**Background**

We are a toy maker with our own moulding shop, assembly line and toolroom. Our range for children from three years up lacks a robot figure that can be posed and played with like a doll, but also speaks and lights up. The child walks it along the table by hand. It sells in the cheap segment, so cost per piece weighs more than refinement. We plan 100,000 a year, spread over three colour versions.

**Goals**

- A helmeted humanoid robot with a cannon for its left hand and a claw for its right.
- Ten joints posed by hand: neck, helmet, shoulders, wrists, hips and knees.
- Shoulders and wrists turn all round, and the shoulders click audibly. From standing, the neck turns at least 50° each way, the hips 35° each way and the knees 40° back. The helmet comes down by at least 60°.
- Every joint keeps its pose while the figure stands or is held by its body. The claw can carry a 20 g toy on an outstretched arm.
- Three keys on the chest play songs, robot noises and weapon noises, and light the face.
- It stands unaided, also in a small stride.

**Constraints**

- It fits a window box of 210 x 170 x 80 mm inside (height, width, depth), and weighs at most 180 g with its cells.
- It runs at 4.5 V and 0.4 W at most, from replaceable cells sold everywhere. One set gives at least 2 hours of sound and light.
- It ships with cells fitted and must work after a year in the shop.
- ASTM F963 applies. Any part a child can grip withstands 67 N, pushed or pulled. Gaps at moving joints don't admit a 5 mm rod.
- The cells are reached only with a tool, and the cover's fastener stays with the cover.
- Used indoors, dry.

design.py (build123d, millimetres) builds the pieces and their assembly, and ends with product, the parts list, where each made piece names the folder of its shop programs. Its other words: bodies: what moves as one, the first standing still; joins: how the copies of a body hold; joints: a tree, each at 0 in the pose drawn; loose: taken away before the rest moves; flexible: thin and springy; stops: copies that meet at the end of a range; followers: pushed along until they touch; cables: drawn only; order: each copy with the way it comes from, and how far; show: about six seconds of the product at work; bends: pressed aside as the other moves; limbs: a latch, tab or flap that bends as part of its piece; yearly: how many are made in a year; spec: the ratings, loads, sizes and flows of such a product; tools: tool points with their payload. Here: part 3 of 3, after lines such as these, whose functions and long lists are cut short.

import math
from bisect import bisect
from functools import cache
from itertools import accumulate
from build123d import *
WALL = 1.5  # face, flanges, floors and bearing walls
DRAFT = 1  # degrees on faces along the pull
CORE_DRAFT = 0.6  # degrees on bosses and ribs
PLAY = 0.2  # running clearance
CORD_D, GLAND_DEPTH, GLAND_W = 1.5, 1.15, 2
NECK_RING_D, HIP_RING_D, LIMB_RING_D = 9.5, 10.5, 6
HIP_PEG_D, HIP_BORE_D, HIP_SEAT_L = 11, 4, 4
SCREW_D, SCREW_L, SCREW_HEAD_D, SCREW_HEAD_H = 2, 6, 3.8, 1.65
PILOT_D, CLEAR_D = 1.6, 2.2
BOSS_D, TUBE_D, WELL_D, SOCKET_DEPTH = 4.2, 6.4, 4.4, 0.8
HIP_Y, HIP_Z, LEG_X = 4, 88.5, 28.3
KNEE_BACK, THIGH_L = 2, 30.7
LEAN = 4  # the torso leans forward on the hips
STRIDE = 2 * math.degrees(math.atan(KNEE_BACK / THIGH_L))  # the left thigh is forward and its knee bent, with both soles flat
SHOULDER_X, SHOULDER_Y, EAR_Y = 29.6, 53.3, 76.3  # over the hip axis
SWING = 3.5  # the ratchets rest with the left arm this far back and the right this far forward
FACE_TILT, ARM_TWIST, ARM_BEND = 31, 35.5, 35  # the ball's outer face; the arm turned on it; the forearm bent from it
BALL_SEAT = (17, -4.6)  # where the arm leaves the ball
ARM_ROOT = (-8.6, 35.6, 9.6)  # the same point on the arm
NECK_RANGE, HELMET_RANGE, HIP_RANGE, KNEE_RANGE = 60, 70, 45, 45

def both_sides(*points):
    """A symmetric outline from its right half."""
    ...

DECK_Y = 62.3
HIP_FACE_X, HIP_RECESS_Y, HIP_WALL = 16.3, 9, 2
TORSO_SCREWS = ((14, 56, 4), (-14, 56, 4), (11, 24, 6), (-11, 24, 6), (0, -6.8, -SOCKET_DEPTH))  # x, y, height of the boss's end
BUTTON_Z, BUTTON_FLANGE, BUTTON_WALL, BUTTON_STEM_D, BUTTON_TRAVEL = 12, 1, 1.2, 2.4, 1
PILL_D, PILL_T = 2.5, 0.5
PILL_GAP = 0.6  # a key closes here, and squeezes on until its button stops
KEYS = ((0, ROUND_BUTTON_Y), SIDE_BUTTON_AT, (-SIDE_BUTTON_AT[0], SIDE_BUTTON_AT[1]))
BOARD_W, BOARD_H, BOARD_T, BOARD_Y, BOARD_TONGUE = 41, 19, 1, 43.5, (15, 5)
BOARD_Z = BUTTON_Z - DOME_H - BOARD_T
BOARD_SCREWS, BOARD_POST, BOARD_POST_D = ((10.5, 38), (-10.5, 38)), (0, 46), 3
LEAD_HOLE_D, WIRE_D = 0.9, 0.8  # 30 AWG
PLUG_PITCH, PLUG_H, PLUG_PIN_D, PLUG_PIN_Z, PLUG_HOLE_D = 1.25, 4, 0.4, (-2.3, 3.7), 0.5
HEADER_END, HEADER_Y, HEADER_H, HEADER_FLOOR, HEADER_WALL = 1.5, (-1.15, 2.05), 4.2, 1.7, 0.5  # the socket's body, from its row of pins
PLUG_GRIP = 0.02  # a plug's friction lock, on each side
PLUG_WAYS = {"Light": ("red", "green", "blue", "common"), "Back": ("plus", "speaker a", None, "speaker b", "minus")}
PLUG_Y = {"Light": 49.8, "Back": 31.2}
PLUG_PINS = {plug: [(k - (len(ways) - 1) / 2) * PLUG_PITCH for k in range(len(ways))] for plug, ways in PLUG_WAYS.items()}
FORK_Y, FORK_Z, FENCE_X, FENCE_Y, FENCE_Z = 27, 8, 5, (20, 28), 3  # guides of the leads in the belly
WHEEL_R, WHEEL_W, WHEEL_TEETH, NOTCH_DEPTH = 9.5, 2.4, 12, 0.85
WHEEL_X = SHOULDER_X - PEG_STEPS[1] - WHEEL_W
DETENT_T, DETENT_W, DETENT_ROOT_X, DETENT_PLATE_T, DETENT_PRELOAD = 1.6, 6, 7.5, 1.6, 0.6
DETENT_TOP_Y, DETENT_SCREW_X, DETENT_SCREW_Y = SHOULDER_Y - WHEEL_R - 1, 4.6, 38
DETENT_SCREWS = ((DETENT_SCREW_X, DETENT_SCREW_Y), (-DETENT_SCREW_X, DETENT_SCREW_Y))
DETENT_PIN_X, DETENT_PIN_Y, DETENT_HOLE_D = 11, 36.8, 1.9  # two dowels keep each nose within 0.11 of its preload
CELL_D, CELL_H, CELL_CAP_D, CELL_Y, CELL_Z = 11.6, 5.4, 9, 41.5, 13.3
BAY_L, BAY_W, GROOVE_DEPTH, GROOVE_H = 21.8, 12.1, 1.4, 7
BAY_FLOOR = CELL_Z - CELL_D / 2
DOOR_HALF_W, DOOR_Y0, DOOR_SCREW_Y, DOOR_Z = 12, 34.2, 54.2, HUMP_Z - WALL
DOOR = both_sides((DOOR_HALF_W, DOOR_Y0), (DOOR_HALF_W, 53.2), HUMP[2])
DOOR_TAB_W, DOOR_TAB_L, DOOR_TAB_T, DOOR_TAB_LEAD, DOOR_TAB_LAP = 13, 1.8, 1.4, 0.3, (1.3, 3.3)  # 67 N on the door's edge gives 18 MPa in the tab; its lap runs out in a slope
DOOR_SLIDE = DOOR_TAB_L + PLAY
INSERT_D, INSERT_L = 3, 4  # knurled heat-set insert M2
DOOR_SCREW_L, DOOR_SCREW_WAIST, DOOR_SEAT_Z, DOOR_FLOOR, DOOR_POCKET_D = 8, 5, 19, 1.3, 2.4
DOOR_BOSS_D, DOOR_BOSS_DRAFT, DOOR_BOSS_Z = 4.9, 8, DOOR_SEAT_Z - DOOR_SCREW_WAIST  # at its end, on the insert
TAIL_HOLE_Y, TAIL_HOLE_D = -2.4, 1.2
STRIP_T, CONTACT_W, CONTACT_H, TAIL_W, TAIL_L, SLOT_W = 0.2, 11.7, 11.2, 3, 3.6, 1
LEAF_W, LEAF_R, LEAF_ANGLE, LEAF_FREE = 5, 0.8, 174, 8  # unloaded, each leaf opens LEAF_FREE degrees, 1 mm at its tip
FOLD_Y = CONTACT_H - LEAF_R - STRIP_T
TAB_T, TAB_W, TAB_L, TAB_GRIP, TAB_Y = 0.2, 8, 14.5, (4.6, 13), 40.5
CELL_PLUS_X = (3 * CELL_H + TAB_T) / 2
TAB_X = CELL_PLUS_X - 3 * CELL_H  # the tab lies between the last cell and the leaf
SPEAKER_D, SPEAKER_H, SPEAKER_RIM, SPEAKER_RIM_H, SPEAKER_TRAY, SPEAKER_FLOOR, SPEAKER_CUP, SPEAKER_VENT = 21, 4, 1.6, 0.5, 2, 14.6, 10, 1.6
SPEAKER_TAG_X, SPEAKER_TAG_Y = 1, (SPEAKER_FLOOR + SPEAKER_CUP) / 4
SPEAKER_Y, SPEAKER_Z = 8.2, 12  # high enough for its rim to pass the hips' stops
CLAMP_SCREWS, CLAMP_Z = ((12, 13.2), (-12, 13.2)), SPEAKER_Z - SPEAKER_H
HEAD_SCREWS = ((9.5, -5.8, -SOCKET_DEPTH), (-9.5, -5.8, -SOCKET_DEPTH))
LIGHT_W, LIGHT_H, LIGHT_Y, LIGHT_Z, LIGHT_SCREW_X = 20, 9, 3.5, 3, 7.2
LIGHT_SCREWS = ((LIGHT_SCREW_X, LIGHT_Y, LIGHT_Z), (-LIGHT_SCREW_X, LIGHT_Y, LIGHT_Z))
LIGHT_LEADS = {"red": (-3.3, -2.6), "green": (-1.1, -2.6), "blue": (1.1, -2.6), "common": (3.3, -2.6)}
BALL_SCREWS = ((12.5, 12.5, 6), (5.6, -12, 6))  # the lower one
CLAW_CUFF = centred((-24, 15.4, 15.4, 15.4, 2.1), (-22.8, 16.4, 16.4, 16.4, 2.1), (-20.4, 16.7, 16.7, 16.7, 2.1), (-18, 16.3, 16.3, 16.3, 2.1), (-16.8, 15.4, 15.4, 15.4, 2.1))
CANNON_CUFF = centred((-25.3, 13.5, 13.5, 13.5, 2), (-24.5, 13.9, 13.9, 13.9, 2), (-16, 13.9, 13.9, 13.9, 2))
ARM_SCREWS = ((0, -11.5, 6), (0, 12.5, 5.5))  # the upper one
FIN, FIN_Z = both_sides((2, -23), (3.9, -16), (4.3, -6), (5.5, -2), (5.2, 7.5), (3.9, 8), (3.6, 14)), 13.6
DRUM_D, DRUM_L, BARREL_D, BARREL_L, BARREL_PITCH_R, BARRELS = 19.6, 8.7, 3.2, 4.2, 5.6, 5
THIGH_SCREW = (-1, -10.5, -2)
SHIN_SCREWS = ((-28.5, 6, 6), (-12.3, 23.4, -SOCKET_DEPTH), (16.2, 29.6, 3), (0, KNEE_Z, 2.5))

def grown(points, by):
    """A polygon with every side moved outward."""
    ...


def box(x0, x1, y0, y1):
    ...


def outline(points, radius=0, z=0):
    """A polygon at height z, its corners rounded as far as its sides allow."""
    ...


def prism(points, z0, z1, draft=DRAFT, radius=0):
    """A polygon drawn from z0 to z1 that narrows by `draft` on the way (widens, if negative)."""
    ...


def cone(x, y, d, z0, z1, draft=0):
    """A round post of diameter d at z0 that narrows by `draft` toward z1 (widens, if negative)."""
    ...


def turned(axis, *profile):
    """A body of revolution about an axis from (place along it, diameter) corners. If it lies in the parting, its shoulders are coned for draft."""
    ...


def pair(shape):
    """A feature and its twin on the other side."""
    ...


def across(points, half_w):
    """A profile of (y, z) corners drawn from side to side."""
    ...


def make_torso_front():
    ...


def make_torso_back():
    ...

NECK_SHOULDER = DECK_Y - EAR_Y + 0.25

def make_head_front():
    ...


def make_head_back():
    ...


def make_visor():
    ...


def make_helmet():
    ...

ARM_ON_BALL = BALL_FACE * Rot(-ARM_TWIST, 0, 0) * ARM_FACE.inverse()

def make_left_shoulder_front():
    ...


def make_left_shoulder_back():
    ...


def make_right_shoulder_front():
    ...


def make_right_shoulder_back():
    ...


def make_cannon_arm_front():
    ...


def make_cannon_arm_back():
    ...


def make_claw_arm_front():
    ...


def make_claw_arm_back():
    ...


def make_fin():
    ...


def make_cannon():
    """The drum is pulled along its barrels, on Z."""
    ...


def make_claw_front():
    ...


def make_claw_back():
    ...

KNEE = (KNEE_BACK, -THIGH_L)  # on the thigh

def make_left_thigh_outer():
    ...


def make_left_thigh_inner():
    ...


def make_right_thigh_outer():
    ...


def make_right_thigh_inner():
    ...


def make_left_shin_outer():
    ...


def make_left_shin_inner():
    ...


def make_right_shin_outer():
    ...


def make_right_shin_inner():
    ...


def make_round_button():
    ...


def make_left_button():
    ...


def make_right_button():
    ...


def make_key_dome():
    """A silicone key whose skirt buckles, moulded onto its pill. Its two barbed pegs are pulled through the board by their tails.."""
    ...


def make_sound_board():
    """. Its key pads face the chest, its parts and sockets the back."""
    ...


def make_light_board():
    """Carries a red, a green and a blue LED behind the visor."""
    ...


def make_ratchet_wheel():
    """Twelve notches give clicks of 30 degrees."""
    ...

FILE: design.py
def make_detent_leaf():
    """One leaf for both shoulders, screwed down at its middle and squared by two dowels."""
    tip = WHEEL_X + WHEEL_W - 0.4
    nose = SHOULDER_Y - WHEEL_R + NOTCH_DEPTH + DETENT_PRELOAD
    rise = nose - DETENT_TOP_Y
    plate = both_sides((DETENT_PIN_X + 2.4, DETENT_PIN_Y - 2), (DETENT_PIN_X + 2.4, DETENT_PIN_Y + 2), (DETENT_ROOT_X, DETENT_PIN_Y + 2), (DETENT_ROOT_X, DETENT_TOP_Y))
    with BuildPart() as leaf:
        with Locations((0, -DETENT_SCREW_Y)):
            add(prism(plate, -DETENT_PLATE_T / 2, DETENT_PLATE_T / 2, 0, 1))
            add(prism(box(-tip, tip, DETENT_TOP_Y - DETENT_T, DETENT_TOP_Y), -DETENT_W / 2, DETENT_W / 2, 0))
            add(pair(across(((DETENT_TOP_Y, -rise), (nose - 0.2, -0.2), (nose - 0.2, 0.2), (DETENT_TOP_Y, rise)), (tip - WHEEL_X - 0.2) / 2).moved(Pos((tip + WHEEL_X + 0.2) / 2))))
            add([cone(x, y, CLEAR_D, -3, 3) for x, y in DETENT_SCREWS], mode=Mode.SUBTRACT)
        with BuildSketch():  # a hole and a slot for the dowels
            with Locations((DETENT_PIN_X, DETENT_PIN_Y - DETENT_SCREW_Y)):
                Circle(DETENT_HOLE_D / 2)
            with Locations((-DETENT_PIN_X, DETENT_PIN_Y - DETENT_SCREW_Y)):
                SlotOverall(DETENT_HOLE_D + 0.6, DETENT_HOLE_D)
        extrude(amount=DETENT_PLATE_T, both=True, mode=Mode.SUBTRACT)
    return leaf.part


def make_battery_door():
    """The door, from its screw."""
    y0, low, seat = DOOR_Y0 - DOOR_SCREW_Y, DOOR_BOSS_Z - DOOR_Z, DOOR_SEAT_Z - DOOR_Z
    tip = y0 - DOOR_TAB_L
    with BuildPart() as door:
        add(prism([(x, y - DOOR_SCREW_Y) for x, y in DOOR], 0, WALL, DRAFT, 1))
        add(cone(0, 0, DOOR_BOSS_D, low, 0, -DOOR_BOSS_DRAFT))
        add(across(((tip, -DOOR_TAB_T), (tip, -DOOR_TAB_LEAD), (tip + 0.5, 0), (y0 + DOOR_TAB_LAP[1], 0), (y0 + DOOR_TAB_LAP[0], -DOOR_TAB_T)), DOOR_TAB_W / 2))
        add([cone(0, 0, WELL_D, seat, WALL), cone(0, 0, DOOR_POCKET_D, seat - DOOR_FLOOR, low, -CORE_DRAFT)], mode=Mode.SUBTRACT)
        add(cone(0, 0, SCREW_D, low, WALL), mode=Mode.SUBTRACT)  # tapped M2 only to keep the screw captive; the load is under the head
        with BuildSketch():  # slot for the pull tab
            with Locations((TAB_X - TAB_T / 2, TAB_Y - DOOR_SCREW_Y)):
                RectangleRounded(SLOT_W + 0.2, TAB_W + 2 * PLAY, 0.3)
        extrude(amount=WALL, mode=Mode.SUBTRACT)
        with BuildSketch(Plane.XY.offset(WALL)):  # thumb grip
            with Locations((0, CELL_Y - DOOR_SCREW_Y)):
                with GridLocations(0, 2.4, 1, 3):
                    SlotOverall(7, 1.2)
        extrude(amount=-0.3, mode=Mode.SUBTRACT)
    return door.part


def leaf_length():
    """A contact's leaf reaches to the end of the stack of cells."""
    back = math.radians(180 - LEAF_ANGLE)
    return (BAY_L / 2 - CELL_PLUS_X - (STRIP_T + LEAF_R) * (1 + math.cos(back))) / math.sin(back)


def make_cell_contact():
    """Plate, solder tail and folded leaf, as it sits against the cells."""
    back = math.radians(180 - LEAF_ANGLE)
    with BuildPart() as contact:
        with BuildSketch():
            add(Face(outline(both_sides((TAIL_W / 2, -TAIL_L), (TAIL_W / 2, 0), (CONTACT_W / 2, 0), (CONTACT_W / 2, FOLD_Y - 1)), 0.3)))
            with Locations((0, TAIL_HOLE_Y)):
                Circle(TAIL_HOLE_D / 2, mode=Mode.SUBTRACT)
        extrude(amount=STRIP_T, dir=(0, 0, 1))
        with BuildSketch(Plane.YZ):
            with BuildLine():
                tips = []
                for r in (LEAF_R, LEAF_R + STRIP_T):
                    start = Line((FOLD_Y - 1, STRIP_T + LEAF_R - r), (FOLD_Y, STRIP_T + LEAF_R - r))
                    fold = CenterArc((FOLD_Y, STRIP_T + LEAF_R), r, -90, LEAF_ANGLE)
                    tips.append((start @ 0, Line(fold @ 1, fold @ 1 + Vector(-math.cos(back), math.sin(back)) * leaf_length()) @ 1))
                for a, b in zip(*tips):
                    Line(a, b)
            make_face()
        extrude(amount=LEAF_W / 2, both=True)
    return contact.part


def make_pull_tab():
    """Keeps the cells fresh until it is pulled out; X runs outward from the cells' axis."""
    with BuildPart() as tab:
        with BuildSketch():
            add(Face(outline(box(-TAB_W / 2, TAB_L - TAB_GRIP[0] / 2, -TAB_W / 2, TAB_W / 2), 1)))
            with Locations((TAB_L - TAB_GRIP[0] / 2, 0)):
                SlotOverall(TAB_GRIP[1], TAB_GRIP[0], rotation=90)
        extrude(amount=TAB_T)
    return tab.part


def make_speaker_clamp():
    """A yoke that bears on the loudspeaker's magnet, clear of the hips' lugs."""
    with BuildPart() as clamp:
        with BuildSketch():
            Circle(SPEAKER_CUP / 3)
            for x, y in CLAMP_SCREWS:
                SlotCenterPoint((x / 2, (y - SPEAKER_Y) / 2), (x, y - SPEAKER_Y), BOSS_D)
                with Locations((x, y - SPEAKER_Y)):
                    Circle(CLEAR_D / 2, mode=Mode.SUBTRACT)
        extrude(amount=WALL)
    return clamp.part


# ---------------------------------------------------------------- bought parts

def make_key_pill():
    with BuildPart() as pill:
        with BuildSketch():
            Circle(PILL_D / 2)
        extrude(amount=PILL_T)
    return pill.part


def header_plan(plug, by=0):
    return grown(box(PLUG_PINS[plug][0] - HEADER_END, PLUG_PINS[plug][-1] + HEADER_END, *HEADER_Y), by)


def plug_body(plug, by=0):
    """What fills the socket: a block, and the key on one side that keeps it from going in turned round."""
    top = HEADER_FLOOR + PLUG_H
    key = box(PLUG_PINS[plug][0], PLUG_PINS[plug][-1], 0, HEADER_Y[1])
    return [prism(points, HEADER_FLOOR, top, 0) for points in (header_plan(plug, by - HEADER_WALL), key)]


def plug_pins(plug):
    return [cone(x, 0, PLUG_PIN_D, *PLUG_PIN_Z) for x in PLUG_PINS[plug]]


def header(plug):
    """The body of an upright socket, from the board's face."""
    with BuildPart() as socket:
        add(prism(header_plan(plug), 0, HEADER_H, 0))
        add([*plug_body(plug), prism(header_plan(plug, -HEADER_WALL), HEADER_H - 0.5, HEADER_H, -30), *plug_pins(plug)], mode=Mode.SUBTRACT)
    return socket.part


def header_pin():
    """One of a socket's pins, which leads a core from the plug to its pad."""
    with BuildPart() as contact:
        with BuildSketch(Plane.XY.offset(PLUG_PIN_Z[0])):
            Circle(PLUG_PIN_D / 2)
        extrude(amount=PLUG_PIN_Z[1] - PLUG_PIN_Z[0])
    return contact.part


def housing(plug):
    """A plug as it sits in its socket, with a rim to grip and a way for each lead."""
    top = HEADER_FLOOR + PLUG_H
    with BuildPart() as part:
        add([*plug_body(plug, PLUG_GRIP), prism(header_plan(plug), top - 0.8, top, 0)])
        add(plug_pins(plug) + [cone(x, 0, WIRE_D + 0.1, PLUG_PIN_Z[1], top) for x in PLUG_PINS[plug]], mode=Mode.SUBTRACT)
    return part.part


def make_light_socket():
    return header("Light")


def make_back_socket():
    return header("Back")


def make_light_pin():
    return header_pin()


def make_back_pin():
    return header_pin()


def make_light_plug():
    return housing("Light")


def make_back_plug():
    return housing("Back")


def make_speaker_basket():
    a, b, g = SPEAKER_D / 2 - SPEAKER_RIM - 0.8, SPEAKER_FLOOR / 2, -SPEAKER_RIM_H
    with BuildPart() as basket:
        with BuildSketch(Plane.XZ):  # 0.5 mm sheet, pressed to a tray with a flat rim
            with BuildLine():
                Polyline((0, -SPEAKER_TRAY), (b, -SPEAKER_TRAY), (a, g), (SPEAKER_D / 2, g), (SPEAKER_D / 2, g - 0.5), (a + 0.5, g - 0.5), (b + 0.4, -SPEAKER_TRAY - 0.5), (0, -SPEAKER_TRAY - 0.5), close=True)
            make_face()
        revolve(axis=Axis.Z)
        with PolarLocations((SPEAKER_CUP + SPEAKER_FLOOR) / 4, 6):
            Cylinder(SPEAKER_VENT / 2, 100, mode=Mode.SUBTRACT)
        add(cone(0, 0, SPEAKER_CUP, -SPEAKER_H, -SPEAKER_TRAY))  # the magnet in its cup
        fillet(basket.edges().group_by(Axis.Z)[0], 0.5)
    return basket.part


def make_speaker_cone():
    a, g, c = SPEAKER_D / 2 - SPEAKER_RIM, -SPEAKER_RIM_H, SPEAKER_CUP * 0.36
    roll, low = 0.07 * SPEAKER_D, -SPEAKER_TRAY + 0.6
    with BuildPart() as diaphragm:
        with BuildSketch(Plane.XZ):  # rim, roll, cone and dome
            with BuildLine():
                for up in (0, 0.25):
                    Line((a - 0.02, g + up), (a - 0.8, g + up))
                    ThreePointArc((a - 0.8, g + up), (a - 0.8 - roll / 2, g + up + 0.1 * roll), (a - 0.8 - roll, g + up))
                    Line((a - 0.8 - roll, g + up), (c, low + up))
                    TangentArc((0, low + up + 0.25 * c), (c, low + up), tangent=(1, 0))
                Line((a - 0.02, g), (a - 0.02, g + 0.25))
                Line((0, low + 0.25 * c), (0, low + 0.25 * c + 0.25))
            make_face()
        revolve(axis=Axis.Z)
    return diaphragm.part


def make_speaker_gasket():
    with BuildPart() as gasket:
        add(cone(0, 0, SPEAKER_D, 0, -SPEAKER_RIM_H))
        add(cone(0, 0, SPEAKER_D - 2 * SPEAKER_RIM, 0, -SPEAKER_RIM_H), mode=Mode.SUBTRACT)
    return gasket.part


def make_speaker_terminals():
    wide = (SPEAKER_FLOOR - SPEAKER_CUP) / 2 - 0.6
    with BuildPart() as terminals:
        with Locations((0, -SPEAKER_TAG_Y, -SPEAKER_TRAY - 0.5)):
            Box(SPEAKER_CUP * 0.38, wide, 0.6, align=(Align.CENTER, Align.CENTER, Align.MAX))
        add([cone(s * SPEAKER_TAG_X, -SPEAKER_TAG_Y, 0.8 * wide, -SPEAKER_TRAY - 1.1, -SPEAKER_TRAY - 1.3) for s in (1, -1)])  # solder
    return terminals.part


def make_cell():
    """IEC LR44: the plus can stands on z = 0, the minus cap is on top."""
    with BuildPart() as cell:
        add(turned(Axis.Z, (0, CELL_D - 0.6), (0.3, CELL_D), (CELL_H - 0.9, CELL_D), (CELL_H - 0.4, CELL_D - 1), (CELL_H - 0.4, CELL_CAP_D), (CELL_H, CELL_CAP_D - 0.4)))
    return cell.part


def pan_head(d, high, *shank):
    """A cross-recessed pan head on a shank of (z, diameter) corners."""
    with BuildPart() as screw:
        add(turned(Axis.Z, *shank, (0, d), (0.55 * high, d), (high, 0.68 * d)))
        with Locations((0, 0, high)):
            Box(0.55 * d, 0.5, 2, mode=Mode.SUBTRACT)
            Box(0.5, 0.55 * d, 2, mode=Mode.SUBTRACT)
    return screw.part


def make_screw():
    return pan_head(SCREW_HEAD_D, SCREW_HEAD_H, (-SCREW_L, 0.4), (-SCREW_L + 1.6, SCREW_D), (0, SCREW_D))


def make_door_screw():
    """A captive M2 screw, which is wound through the door's thread until only its waist lies in it."""
    return pan_head(4, 1.6, (-DOOR_SCREW_L, 1.6), (-DOOR_SCREW_L + 0.2, SCREW_D), (-DOOR_SCREW_WAIST, SCREW_D), (-DOOR_SCREW_WAIST, 1.5), (0, 1.5))


def make_door_insert():
    with BuildPart() as insert:
        with BuildSketch():
            Circle(INSERT_D / 2)
            Circle(SCREW_D / 2, mode=Mode.SUBTRACT)
        extrude(amount=-INSERT_L)
    return insert.part


def o_ring(bore):
    with BuildPart() as ring:
        Torus((bore + CORD_D) / 2, CORD_D / 2)
    return ring.part


def make_neck_ring():
    return o_ring(NECK_RING_D)


def make_hip_ring():
    return o_ring(HIP_RING_D)


def make_limb_ring():
    return o_ring(LIMB_RING_D)


# ---------------------------------------------------------------- where the links stand

TORSO = Pos(0, HIP_Y, HIP_Z) * Rot(LEAN, 0, 0) * Plane.XZ.location
BACK = TORSO * Rot(0, 180, 0)  # Z points out of the back, X to the robot's right
HEAD_AT = TORSO * Pos(0, EAR_Y)
LEFT_BALL, RIGHT_BALL = (TORSO * Pos(s * SHOULDER_X, SHOULDER_Y) * Rot(s * SWING, 0, 0) for s in (1, -1))
CANNON_ARM = LEFT_BALL * ARM_ON_BALL
CLAW_ARM = RIGHT_BALL * Location((-BALL_SEAT[0], BALL_SEAT[1], 0), (0, 0, FACE_TILT)) * Rot(-ARM_TWIST, 0, 0) * Location((-ARM_ROOT[0], *ARM_ROOT[1:]), (0, 0, ARM_BEND)).inverse()
CANNON_WRIST, CLAW_WRIST = CANNON_ARM * Pos(0, CANNON_CUFF[0][0]), CLAW_ARM * Pos(0, CLAW_CUFF[0][0])
LEFT_THIGH = Pos(LEG_X, HIP_Y, HIP_Z) * Rot(-STRIDE, 0, 0) * Plane.YZ.location
RIGHT_THIGH = Pos(-LEG_X, HIP_Y, HIP_Z) * Plane.YZ.location
LEFT_SHIN = Pos(LEG_X, HIP_Y - KNEE_BACK, 0) * Plane.YZ.location
RIGHT_SHIN = Pos(-LEG_X, HIP_Y + KNEE_BACK, 0) * Plane.YZ.location
SPEAKER_AT = BACK * Pos(0, SPEAKER_Y, SPEAKER_Z) * Rot(0, 0, 180)
PLUG_AT = {plug: BACK * Pos(0, y, -BOARD_Z) for plug, y in PLUG_Y.items()}
FLIP = Rot(180, 0, 0)
LIMB_RINGS = (*(wrist * Pos(0, GLAND_W / 2) * Rot(90, 0, 0) for wrist in (CANNON_WRIST, CLAW_WRIST)), *(thigh * Pos(*KNEE) for thigh in (LEFT_THIGH, RIGHT_THIGH)))
CONTACTS = [BACK * Plane((s * BAY_L / 2, CELL_Y, BAY_FLOOR), x_dir=(0, -s, 0), z_dir=(-s, 0, 0)).location for s in (1, -1)]  # plus, minus


def from_behind(link, screws, hand=1):
    """Places of the screws that close a pair of shells from the -Z side."""
    return [link * Pos(hand * x, y, end - WALL) * FLIP for x, y, end in screws]


def leg_screws(link, screws, hand):
    return from_behind(link, screws) if hand > 0 else [link * Pos(x, y, WALL - end) for x, y, end in screws]


SCREWS = {
    "head": from_behind(HEAD_AT, HEAD_SCREWS),
    "light": [HEAD_AT * Pos(x, y, BOARD_T - end) for x, y, end in LIGHT_SCREWS],
    "left ball": from_behind(LEFT_BALL, BALL_SCREWS),
    "right ball": from_behind(RIGHT_BALL, BALL_SCREWS, -1),
    "cannon arm": from_behind(CANNON_ARM, ARM_SCREWS),
    "claw arm": from_behind(CLAW_ARM, ARM_SCREWS, -1),
    "left thigh": leg_screws(LEFT_THIGH, [THIGH_SCREW], 1),
    "right thigh": leg_screws(RIGHT_THIGH, [THIGH_SCREW], -1),
    "left shin": leg_screws(LEFT_SHIN, SHIN_SCREWS, 1),
    "right shin": leg_screws(RIGHT_SHIN, SHIN_SCREWS, -1),
    "board": [TORSO * Pos(x, y, BOARD_Z) * FLIP for x, y in BOARD_SCREWS],
    "clamp": [TORSO * Pos(x, y, WALL - CLAMP_Z) for x, y in CLAMP_SCREWS],
    "detent": [TORSO * Pos(x, y, DETENT_PLATE_T / 2) for x, y in DETENT_SCREWS],
    "torso": from_behind(TORSO, TORSO_SCREWS),
}

if __name__ == "__main__":
    screw, cell, contact, key_dome = make_screw(), make_cell(), make_cell_contact(), make_key_dome()
    wheel, hip_ring, limb_ring, pill = make_ratchet_wheel(), make_hip_ring(), make_limb_ring(), make_key_pill()
    light_pin, back_pin = make_light_pin(), make_back_pin()
    assembly = Compound(children=[
        TORSO * make_torso_front(),  # Torso front-1
        TORSO * make_torso_back(),  # Torso back-1
        HEAD_AT * make_head_front(),  # Head front-1
        HEAD_AT * make_head_back(),  # Head back-1
        HEAD_AT * make_visor(),  # Visor-1
        HEAD_AT * make_helmet(),  # Helmet-1
        HEAD_AT * Pos(0, LIGHT_Y, -LIGHT_Z) * make_light_board(),  # Light board-1
        LEFT_BALL * make_left_shoulder_front(),  # Left shoulder front-1
        LEFT_BALL * make_left_shoulder_back(),  # Left shoulder back-1
        RIGHT_BALL * make_right_shoulder_front(),  # Right shoulder front-1
        RIGHT_BALL * make_right_shoulder_back(),  # Right shoulder back-1
        CANNON_ARM * make_cannon_arm_front(),  # Cannon arm front-1
        CANNON_ARM * make_cannon_arm_back(),  # Cannon arm back-1
        CANNON_ARM * Pos(0, 0, FIN_Z) * make_fin(),  # Fin-1
        CANNON_WRIST * Rot(-90, 0, 0) * make_cannon(),  # Cannon-1
        CLAW_ARM * make_claw_arm_front(),  # Claw arm front-1
        CLAW_ARM * make_claw_arm_back(),  # Claw arm back-1
        CLAW_WRIST * make_claw_front(),  # Claw front-1
        CLAW_WRIST * make_claw_back(),  # Claw back-1
        LEFT_THIGH * make_left_thigh_outer(),  # Left thigh outer-1
        LEFT_THIGH * make_left_thigh_inner(),  # Left thigh inner-1
        RIGHT_THIGH * make_right_thigh_outer(),  # Right thigh outer-1
        RIGHT_THIGH * make_right_thigh_inner(),  # Right thigh inner-1
        LEFT_SHIN * make_left_shin_outer(),  # Left shin outer-1
        LEFT_SHIN * make_left_shin_inner(),  # Left shin inner-1
        RIGHT_SHIN * make_right_shin_outer(),  # Right shin outer-1
        RIGHT_SHIN * make_right_shin_inner(),  # Right shin inner-1
        TORSO * Pos(*KEYS[0], BUTTON_Z) * make_round_button(),  # Round button-1
        TORSO * Pos(*KEYS[1], BUTTON_Z) * make_left_button(),  # Left button-1
        TORSO * Pos(*KEYS[2], BUTTON_Z) * make_right_button(),  # Right button-1
        *[TORSO * Pos(x, y, BOARD_Z + BOARD_T) * key_dome for x, y in KEYS],  # Key dome
        *[TORSO * Pos(x, y, BOARD_Z + BOARD_T + PILL_GAP) * pill for x, y in KEYS],  # Key pill
        TORSO * Pos(0, BOARD_Y, BOARD_Z) * make_sound_board(),  # Sound board-1
        PLUG_AT["Light"] * make_light_socket(),  # Light socket-1
        *[PLUG_AT["Light"] * Pos(x) * light_pin for x in PLUG_PINS["Light"]],  # Light pin
        PLUG_AT["Light"] * make_light_plug(),  # Light plug-1
        PLUG_AT["Back"] * make_back_socket(),  # Back socket-1
        *[PLUG_AT["Back"] * Pos(x) * back_pin for x in PLUG_PINS["Back"]],  # Back pin
        PLUG_AT["Back"] * make_back_plug(),  # Back plug-1
        *[TORSO * Pos(s * (WHEEL_X + 0.1), SHOULDER_Y) * Rot(0, s * 90, 0) * wheel for s in (1, -1)],  # Ratchet wheel
        TORSO * Pos(0, DETENT_SCREW_Y) * make_detent_leaf(),  # Detent leaf-1
        TORSO * Pos(0, DECK_Y - GLAND_W / 2) * Rot(90, 0, 0) * make_neck_ring(),  # Neck ring-1
        *[TORSO * Pos(s * (HIP_FACE_X - HIP_SEAT_L + GLAND_W / 2)) * Rot(0, 90, 0) * hip_ring for s in (1, -1)],  # Hip ring
        *[place * limb_ring for place in LIMB_RINGS],  # Limb ring
        SPEAKER_AT * make_speaker_basket(),  # Speaker basket-1
        SPEAKER_AT * make_speaker_cone(),  # Speaker cone-1
        SPEAKER_AT * make_speaker_gasket(),  # Speaker gasket-1
        SPEAKER_AT * make_speaker_terminals(),  # Speaker terminals-1
        BACK * Pos(0, SPEAKER_Y, CLAMP_Z - WALL) * make_speaker_clamp(),  # Speaker clamp-1
        *[place * contact for place in CONTACTS],  # Cell contact
        *[BACK * Pos(CELL_PLUS_X - k * CELL_H, CELL_Y, CELL_Z) * Rot(0, -90, 0) * cell for k in range(3)],  # Cell
        BACK * Pos(TAB_X, TAB_Y, CELL_Z) * Rot(0, -90, 0) * make_pull_tab(),  # Pull tab-1
        BACK * Pos(0, DOOR_SCREW_Y, DOOR_Z) * make_battery_door(),  # Battery door-1
        BACK * Pos(0, DOOR_SCREW_Y, DOOR_SEAT_Z) * make_door_screw(),  # Door screw-1
        BACK * Pos(0, DOOR_SCREW_Y, DOOR_BOSS_Z) * make_door_insert(),  # Door insert-1
        *[place * screw for places in SCREWS.values() for place in places],  # Screw
    ])

WHITE, GREEN = "#f4f4f4 plastic", "#7ccc22 plastic"


def made(material, finish, *names, **more):
    return {name: {"folder": name.lower().replace(" ", "_"), "material": material, "finish": finish, **more} for name in names}


def at(link, x=0, y=0, z=0):
    return [round(v, 3) for v in (link * Pos(x, y, z)).position]


def way(link, x, y, z):
    return [round(v, 5) for v in (link * Pos(x, y, z)).position - link.position]


def screws(*groups):
    """Names of the screws of these groups."""
    owners = [group for group, places in SCREWS.items() for _ in places]
    return [f"Screw-{k + 1}" for k, owner in enumerate(owners) if owner in groups]


def one(*names):
    return [f"{name}-1" for name in names]


def hinge(name, on, moves, link, point, axis, holds_by, limits=None, **more):
    return {"name": name, "type": "hinge", "on": on, "moves": moves, "at": at(link, *point), "axis": axis, "holds_by": holds_by, **({"range": limits} if limits else {}), **more}


def put(copies, link=None, direction=(0, 0, 1), travel=45):
    copies = [copies] if isinstance(copies, str) else copies
    return {"put": copies, **({"from": way(link, *direction), "travel": travel} if link else {})}


def closed(link, back, group, direction=(0, 0, -1)):
    """The second half goes on, and its screws follow it."""
    return [put(back, link, direction), put(screws(group), link, direction)]


def arm_steps(arm, ball, link, ball_link, hand, wheel, outward):
    return [{"group": arm.lower(), "steps": [put(f"{arm} front-1"), put(hand, link, (0, 0, -1)), *closed(link, f"{arm} back-1", arm.lower()), *([put("Fin-1", link)] if outward > 0 else [])]},
            {"group": f"{ball.lower()} arm", "steps": [put(f"{ball} shoulder front-1"), put(f"@{arm.lower()}", ball_link, (0, 0, -1), 70), *closed(ball_link, f"{ball} shoulder back-1", f"{ball.lower()} ball"),
                                                       put(wheel, ball_link, (-outward, 0, 0), 12)]}]


def leg_steps(leg, thigh, shin, hand, knee_ring, hip_ring):
    inward = (0, 0, -hand)
    return [{"group": f"{leg.lower()} thigh", "steps": [put(f"{leg} thigh outer-1"), put(knee_ring, thigh, inward, 12), *closed(thigh, f"{leg} thigh inner-1", f"{leg.lower()} thigh", inward),
                                                        put(hip_ring, thigh, inward, 12)]},
            {"group": f"{leg.lower()} leg", "steps": [put(f"{leg} shin outer-1"), put(f"@{leg.lower()} thigh", shin, inward), *closed(shin, f"{leg} shin inner-1", f"{leg.lower()} shin", inward)]}]


def wire(colour, *points):
    """A lead through (body, link, place, direction) points."""
    return {"d": WIRE_D, "finish": f"{colour} plastic", "through": [[name, at(link, *place), way(link, *Vector(direction).normalized())] for name, link, place, direction in points]}


def in_torso(*points):
    return [("torso", TORSO, place, direction) for place, direction in points]


def plug_x(plug, lead):
    return PLUG_PINS[plug][PLUG_WAYS[plug].index(lead)]


def belly_loop(x):
    """The slack of a lead from the back, between the fences, and its end in the plug. It lets the back be held 55 mm off the chest."""
    y, r = PLUG_Y["Back"], 4 * WIRE_D
    return in_torso(((x, 8, -4.3), (0, -1, 0)), ((x, 0.4, 3.3), (0, 0, 1)), ((x, 8, 11), (0, 1, 0)), ((x, 18.5, 11), (0, 1, 0)), ((x, y - 2 * r, 4.7), (0, 0, -1)), ((x, y - 2 * r, 0.4), (0, 0, -1)),
                    ((x, y - r, 0.4 - r), (0, 1, 0)), ((x, y, 0.4), (0, 0, 1)), ((x, y, BOARD_Z - PLUG_PIN_Z[1]), (0, 0, 1)))


def cell_lead(colour, lead):
    """From a contact's tail round the bay and through the fork."""
    x = plug_x("Back", lead)
    s = math.copysign(1, x)
    return wire(colour, *in_torso(((s * (BAY_L / 2 - STRIP_T), CELL_Y, TAIL_HOLE_D / 2 + 0.3 - BAY_FLOOR - TAIL_HOLE_Y), (s, 0, 0)), ((s * 15.5, CELL_Y - 4.6, -6), (0, -1, -0.4)),
                                  ((s * 10.5, 32, -9.2), (-s, 0, -0.2)), ((s * 4.4, 32, -10), (-s, 0, 0)), ((s * WIRE_D / 2, FORK_Y + 1, -10), (0, -1, 0)), ((s * WIRE_D / 2, FORK_Y - 1, -10), (0, -1, 0)),
                                  ((x, 17, -6), (0, -1, 0.4))), *belly_loop(x))


def speaker_lead(lead):
    x = plug_x("Back", lead)
    return wire("white", *in_torso(((math.copysign(SPEAKER_TAG_X, x), SPEAKER_Y + SPEAKER_TAG_Y, SPEAKER_TRAY + 1.3 - SPEAKER_Z), (0, 0, 1))), *belly_loop(x))


def light_lead(colour, lead):
    """From the plug through a loop of slack behind it, and up the neck; the inner leads take the wider loop."""
    x, y, (lx, ly) = plug_x("Light", lead), PLUG_Y["Light"], LIGHT_LEADS[lead]
    s, r = math.copysign(1, x), 4.7 - abs(x)
    bore = (s * 1.2, 2.1 - 1.2 * abs(x))
    return wire(colour, *in_torso(((x, y, BOARD_Z - PLUG_PIN_Z[1]), (0, 0, -1)), ((x, y, -0.6), (0, 0, -1)), ((x + s * r, y + 0.6, -0.6 - r), (s, 0.2, 0)), ((x + 2 * s * r, y + 1.8, -0.6), (0, 0.3, 1)),
                                  ((x + s * r, y + 3.4, r - 0.6), (-s, 0.4, 0)), ((bore[0], y + 8, bore[1]), (0, 1, -0.2))),
                ("head", HEAD_AT, (0.5 * lx, NECK_SHOULDER + 1, 0.8), (0, 1, 0.2)), ("head", HEAD_AT, (0.8 * lx, LIGHT_Y + ly - 3.6, 3), (0, 1, 0)), ("head", HEAD_AT, (lx, LIGHT_Y + ly, BOARD_T / 2 - LIGHT_Z), (0, 0, -1)))


SPEAKER = "small loudspeaker 21 x 4, 32 ohm, 0.25 W"
PLUG_PARTS = (("socket", "header 53047", "PA66", "white plastic", 0.05), ("pin", "header 53047", "phosphor bronze", "tin", 0.007), ("plug", "housing 51021", "PA66", "white plastic", 0.08))
PINS = {plug: [f"{plug} pin-{k + 1}" for k in range(len(ways))] for plug, ways in PLUG_WAYS.items()}
X_AXIS = [1, 0, 0]
BUTTONS = ("Round button", "Left button", "Right button")
HIP_ENDS = {leg: [LEAN + ahead - HIP_RANGE, LEAN + ahead + HIP_RANGE] for leg, ahead in (("Left", STRIDE), ("Right", 0))}
DETENTS = {"left detent": 1, "right detent": -1}

product = {
    "name": "Toy robot figure with light and sound",
    "yearly": 100000,

    "pieces": {
        **made("ABS", WHITE, "Torso front", "Torso back", "Head front", "Head back", "Speaker clamp",
               "Left shoulder front", "Left shoulder back", "Right shoulder front", "Right shoulder back", "Cannon arm front", "Cannon arm back", "Claw arm front", "Claw arm back",
               "Left thigh outer", "Left thigh inner", "Right thigh outer", "Right thigh inner", "Left shin outer", "Left shin inner", "Right shin outer", "Right shin inner"),
        **made("ABS", WHITE, "Battery door", threads=[{"male": False, "d": SCREW_D, "pitch": 0.4, "from": [0, 0, DOOR_SEAT_Z - DOOR_Z - DOOR_FLOOR], "to": [0, 0, DOOR_SEAT_Z - DOOR_Z]}]),
        **made("ABS", GREEN, "Fin", "Cannon", "Claw front", "Claw back", *BUTTONS),
        **made("ABS", GREEN, "Helmet", flexible=True),  # a thin arch that springs over the ears
        **made("PC", "#17151c plastic", "Visor"),
        **made("acetal (POM)", "white plastic", "Ratchet wheel"),
        **made("acetal (POM)", "white plastic", "Detent leaf", flexible=True),
        **made("silicone", "grey rubber", "Key dome"),
        **made("stainless spring steel 301", "nickel", "Cell contact", flexible=True),
        **made("PET", "clear", "Pull tab", flexible=True),
        **made("FR4", "green", "Sound board", "Light board"),
        "Speaker basket": {"bought": SPEAKER, "material": "zinc steel", "finish": "zinc steel", "grams": 2.5},
        "Speaker cone": {"bought": SPEAKER, "material": "polyester film", "finish": "black", "grams": 0.08, "flexible": True},
        "Speaker gasket": {"bought": SPEAKER, "material": "grey board", "finish": "grey", "grams": 0.04},
        "Speaker terminals": {"bought": SPEAKER, "material": "epoxy board with solder pads", "finish": "green", "grams": 0.01},
        "Key pill": {"bought": f"carbon contact pill for keypads {PILL_D} x {PILL_T}, under 100 ohm", "material": "conductive carbon silicone", "finish": "black rubber", "grams": 0.003},
        **{f"{plug} {part}": {"bought": f"Molex PicoBlade {kind}, {len(ways)} ways, {PLUG_PITCH} mm, 1 A", "material": material, "finish": finish, "grams": grams}
           for plug, ways in PLUG_WAYS.items() for part, kind, material, finish, grams in PLUG_PARTS},
        "Cell": {"bought": "alkaline button cell LR44, 1.5 V, 0.12 Ah", "material": "steel", "finish": "nickel", "grams": 2},
        "Screw": {"bought": f"TAPPING {SCREW_D}x{SCREW_L}"},
        "Door screw": {"bought": f"captive pan head screw M{SCREW_D}x{DOOR_SCREW_L}, cross recess", "material": "steel", "finish": "zinc steel", "grams": 0.2,
                       "threads": [{"male": True, "d": SCREW_D, "pitch": 0.4, "from": [0, 0, -DOOR_SCREW_WAIST], "to": [0, 0, -DOOR_SCREW_L]}]},
        "Door insert": {"bought": f"INSERT M{SCREW_D}x{INSERT_L}"},
        **{f"{name} ring": {"bought": f"ORING {bore}x{CORD_D}"} for name, bore in (("Neck", NECK_RING_D), ("Hip", HIP_RING_D), ("Limb", LIMB_RING_D))},
    },
    "bodies": {
        "torso": one("Torso front", "Torso back"),
        "head": one("Head front", "Head back", "Visor", "Light board") + screws("head", "light"),
        "helmet": one("Helmet"),
        "left arm": one("Left shoulder front", "Left shoulder back", "Cannon arm front", "Cannon arm back", "Fin", "Ratchet wheel", "Limb ring") + screws("left ball", "cannon arm"),
        "right arm": one("Right shoulder front", "Right shoulder back", "Claw arm front", "Claw arm back") + ["Ratchet wheel-2", "Limb ring-2"] + screws("right ball", "claw arm"),
        "cannon": one("Cannon"),
        "claw": one("Claw front", "Claw back"),
        "left thigh": one("Left thigh outer", "Left thigh inner") + ["Limb ring-3"] + screws("left thigh"),
        "right thigh": one("Right thigh outer", "Right thigh inner") + ["Limb ring-4"] + screws("right thigh"),
        "left shin": one("Left shin outer", "Left shin inner") + screws("left shin"),
        "right shin": one("Right shin outer", "Right shin inner") + screws("right shin"),
        **{name.lower(): one(name) for name in BUTTONS},
        "pull tab": one("Pull tab"),
    },
    "joins": [
        ["Visor-1", "Head front-1", "glue"],
        ["Fin-1", "Cannon arm front-1", "glue"],
        ["Claw back-1", "Claw front-1", "glue"],
        ["Speaker gasket-1", "Torso back-1", "glue"],  # a bead of soft glue seals the rim and keeps it from buzzing
        ["Door insert-1", "Torso back-1", "press"],  # its knurl is melted in with a hot tip
        *[[f"Key dome-{k}", "Sound board-1", "snap"] for k in (1, 2, 3)],
        *[[f"Key dome-{k}", f"Key pill-{k}", "overmould"] for k in (1, 2, 3)],
        *[[name, "Sound board-1", "solder"] for names in PINS.values() for name in names],
        *[[f"{plug} plug-1", f"{plug} socket-1", "press"] for plug in PLUG_WAYS],  # a friction lock, pulled apart by hand
    ],
    "joints": [
        hinge("neck", "torso", "head", HEAD_AT, (0, DECK_Y - EAR_Y), way(HEAD_AT, 0, 1, 0), one("Neck ring", "Head front"), [-NECK_RANGE, NECK_RANGE]),
        hinge("helmet", "head", "helmet", HEAD_AT, (), X_AXIS, one("Helmet", "Head front"), [0, HELMET_RANGE]),
        hinge("left shoulder", "torso", "left arm", LEFT_BALL, (), X_AXIS, ["Detent leaf-1", "Ratchet wheel-1"]),
        hinge("right shoulder", "torso", "right arm", RIGHT_BALL, (), X_AXIS, ["Detent leaf-1", "Ratchet wheel-2"]),
        hinge("left wrist", "left arm", "cannon", CANNON_WRIST, (), way(CANNON_WRIST, 0, 1, 0), ["Limb ring-1", "Cannon-1"]),
        hinge("right wrist", "right arm", "claw", CLAW_WRIST, (), way(CLAW_WRIST, 0, 1, 0), ["Limb ring-2", "Claw front-1"]),
        hinge("left hip", "torso", "left thigh", TORSO, (HIP_FACE_X,), X_AXIS, ["Hip ring-1", "Left thigh inner-1"], HIP_ENDS["Left"], lifted=True),
        hinge("right hip", "torso", "right thigh", TORSO, (-HIP_FACE_X,), X_AXIS, ["Hip ring-2", "Right thigh inner-1"], HIP_ENDS["Right"], lifted=True),
        hinge("left knee", "left thigh", "left shin", LEFT_THIGH, KNEE, X_AXIS, ["Limb ring-3", "Left shin inner-1"], [-STRIDE, KNEE_RANGE - STRIDE], lifted=True),
        hinge("right knee", "right thigh", "right shin", RIGHT_THIGH, KNEE, X_AXIS, ["Limb ring-4", "Right shin inner-1"], [0, KNEE_RANGE], lifted=True),
        *[{"name": name.lower(), "type": "slide", "on": "torso", "moves": name.lower(), "at": at(TORSO, *key, BUTTON_Z), "axis": way(TORSO, 0, 0, -1), "range": [0, BUTTON_TRAVEL]} for name, key in zip(BUTTONS, KEYS)],
        {"name": "pull tab", "type": "slide", "on": "torso", "moves": "pull tab", "at": at(BACK, TAB_X, TAB_Y, CELL_Z), "axis": way(BACK, 0, 0, 1), "range": [0, TAB_L], "loose": True},
    ],
    "stops": [*[{"joint": "neck", "at": end, "between": one("Head front", "Torso back")} for end in (-NECK_RANGE, NECK_RANGE)],
              *[{"joint": "helmet", "at": end, "between": one("Helmet", half)} for end, half in ((0, "Head back"), (HELMET_RANGE, "Head front"))],
              *[{"joint": f"{leg.lower()} knee", "at": end - bent, "between": one(f"{leg} thigh outer", f"{leg} shin outer")} for leg, bent in (("Left", STRIDE), ("Right", 0)) for end in (0, KNEE_RANGE)],
              *[{"joint": f"{leg.lower()} hip", "at": end, "between": one(f"{leg} thigh inner", half)} for leg, ends in HIP_ENDS.items() for end, half in zip(ends, ("Torso back", "Torso front"))],
              *[{"joint": name.lower(), "at": BUTTON_TRAVEL, "between": one(name, "Sound board")} for name in BUTTONS]],
    "limbs": [{"name": name, "of": "Detent leaf-1", "box": [[min(s * (DETENT_ROOT_X + 0.2), s * SHOULDER_X), 2, -4], [max(s * (DETENT_ROOT_X + 0.2), s * SHOULDER_X), 10, 4]],
               "at": at(TORSO, s * DETENT_ROOT_X, DETENT_TOP_Y - DETENT_T / 2), "axis": way(TORSO, 0, 0, -s), "range": [0, 5]} for name, s in DETENTS.items()],
    "followers": [{"joint": name, "between": [name, f"Ratchet wheel-{k + 1}"], "toward": -1} for k, name in enumerate(DETENTS)],
    "bends": [[f"Key dome-{k + 1}", f"{name}-1"] for k, name in enumerate(BUTTONS)],
    "tools": [{"on": "Claw front-1", "at": at(CLAW_WRIST, 0, -16), "payload_kg": 0.02}, {"on": "Cannon-1", "at": at(CANNON_WRIST, 0, -DRUM_L - BARREL_L), "payload_kg": 0}],
    # Supply: one rail from three LR44 cells, 4.5 V unloaded; 30 mA in the mean with sound and light, 80 mA at the peaks, 3 uA asleep. Red and black leads run from the contacts to the
    # back plug, behind which the diode D2 guards against reversed cells and the resettable fuse F1 against a short. The chip gets 3.9 V from fresh cells, 3.2 V from part-used ones.
    # Keys: the domes' pills bridge pads on the sound board. Loudspeaker, 32 ohm: the bridge amplifier U2, which passes no current in silence; two white leads to the back plug.
    # LEDs: three outputs of the chip and a common lead, from the light plug up the neck. There is no motor, so no driver, brake, encoder or stop button.
    "cables": [cell_lead("red", "plus"), cell_lead("black", "minus"), speaker_lead("speaker a"), speaker_lead("speaker b"),
               light_lead("orange", "red"), light_lead("green", "green"), light_lead("blue", "blue"), light_lead("yellow", "common")],
    "order": [
        {"group": "face", "steps": [put("Head front-1"), put("Visor-1", HEAD_AT, (0, 0, -1))]},
        {"group": "head", "steps": [put("Head back-1"), put("Light board-1", HEAD_AT), put(screws("light"), HEAD_AT), put("@face", HEAD_AT), put(screws("head"), HEAD_AT, (0, 0, -1)),
                                    put("Helmet-1", HEAD_AT, (0, 1, 0), 30), put("Neck ring-1", HEAD_AT, (0, -1, 0), 12)]},  # a ring is hooked behind the lug, and rolled over the flange's chamfer
        {"group": "claw", "steps": [put("Claw front-1"), put("Claw back-1", CLAW_WRIST, (0, 0, -1)), put("Limb ring-2", CLAW_WRIST, (0, 1, 0), 12)]},
        {"group": "cannon", "steps": [put("Cannon-1"), put("Limb ring-1", CANNON_WRIST, (0, 1, 0), 12)]},
        *arm_steps("Cannon arm", "Left", CANNON_ARM, LEFT_BALL, "@cannon", "Ratchet wheel-1", 1),
        *arm_steps("Claw arm", "Right", CLAW_ARM, RIGHT_BALL, "@claw", "Ratchet wheel-2", -1),
        *leg_steps("Left", LEFT_THIGH, LEFT_SHIN, 1, "Limb ring-3", "Hip ring-1"),
        *leg_steps("Right", RIGHT_THIGH, RIGHT_SHIN, -1, "Limb ring-4", "Hip ring-2"),
        *[{"group": f"key {k}", "steps": [put(f"Key pill-{k}"), put(f"Key dome-{k}", TORSO, travel=10)]} for k in (1, 2, 3)],  # in the mould
        {"group": "keys", "steps": [put("Sound board-1"), *[put([f"{plug} socket-1", *names], BACK, travel=10) for plug, names in PINS.items()],
                                    *[put(f"@key {k}", TORSO, travel=10) for k in (1, 2, 3)]]},  # each tail stands 2 mm out of the board before its barb touches, and is pulled
        {"group": "back", "steps": [put("Torso back-1"), put("Door insert-1", BACK, travel=15), put(one("Speaker basket", "Speaker cone", "Speaker gasket", "Speaker terminals"), TORSO),
                                    put("Speaker clamp-1", TORSO), put(screws("clamp"), TORSO), put(["Cell contact-1", "Cell contact-2"], BACK),
                                    put("Detent leaf-1", TORSO), put(screws("detent"), TORSO)]},  # its four leads are soldered before the leaf goes in
        put("Torso front-1"),  # face down in a nest, which also carries head and limbs until the back is on
        put(one(*BUTTONS), BACK),
        put("@keys", BACK),
        put(screws("board"), BACK),
        put("@head", BACK),
        put("Light plug-1", BACK, travel=6),
        put("@left leg", BACK, travel=80),
        put("@right leg", BACK, travel=80),
        put("@left arm", BACK, travel=80),
        put("@right arm", BACK, travel=80),
        put("Back plug-1", BACK, travel=6),  # with the back held over the chest
        put("@back", BACK),
        put(screws("torso"), BACK),
        put("Cell-1", BACK, travel=20),
        put("Cell-2", BACK, travel=20),
        put("Cell-3", BACK, travel=20),
        {"put": ["Battery door-1"], "path": [way(BACK, 0, DOOR_SLIDE, 0), way(BACK, 0, 0, 15)]},
        put("Door screw-1", BACK, travel=15),
        put("Pull tab-1", BACK, travel=20),
    ],
    "show": [
        {"move": {"round button": BUTTON_TRAVEL}, "seconds": 0.3},
        {"move": {"round button": 0, "neck": 45}, "light": True, "seconds": 0.7},
        {"move": {"neck": -40, "left shoulder": -60, "right shoulder": 30, "right hip": -22, "right knee": 25, "left hip": 15}, "seconds": 1.2},
        {"move": {"neck": 0, "helmet": HELMET_RANGE, "left wrist": 360, "left button": BUTTON_TRAVEL}, "seconds": 1},
        {"move": {"left button": 0, "left shoulder": 30, "right shoulder": -90, "right hip": 12, "right knee": 5, "left hip": -20, "left knee": 25}, "seconds": 1.2},
        {"move": {"helmet": 0, "right wrist": 180, "right button": BUTTON_TRAVEL}, "seconds": 0.8},
        {"move": {"right button": 0, "left shoulder": 0, "right shoulder": 0, "right wrist": 0, "right hip": 0, "right knee": 0, "left hip": 0, "left knee": 0}, "seconds": 1},
    ],
    "spec": {"size": [150, 65, 185],  # the depth is with feet together and arms hanging
             "grams": 140,
             "volts": 4.5, "watts": 0.4},
}
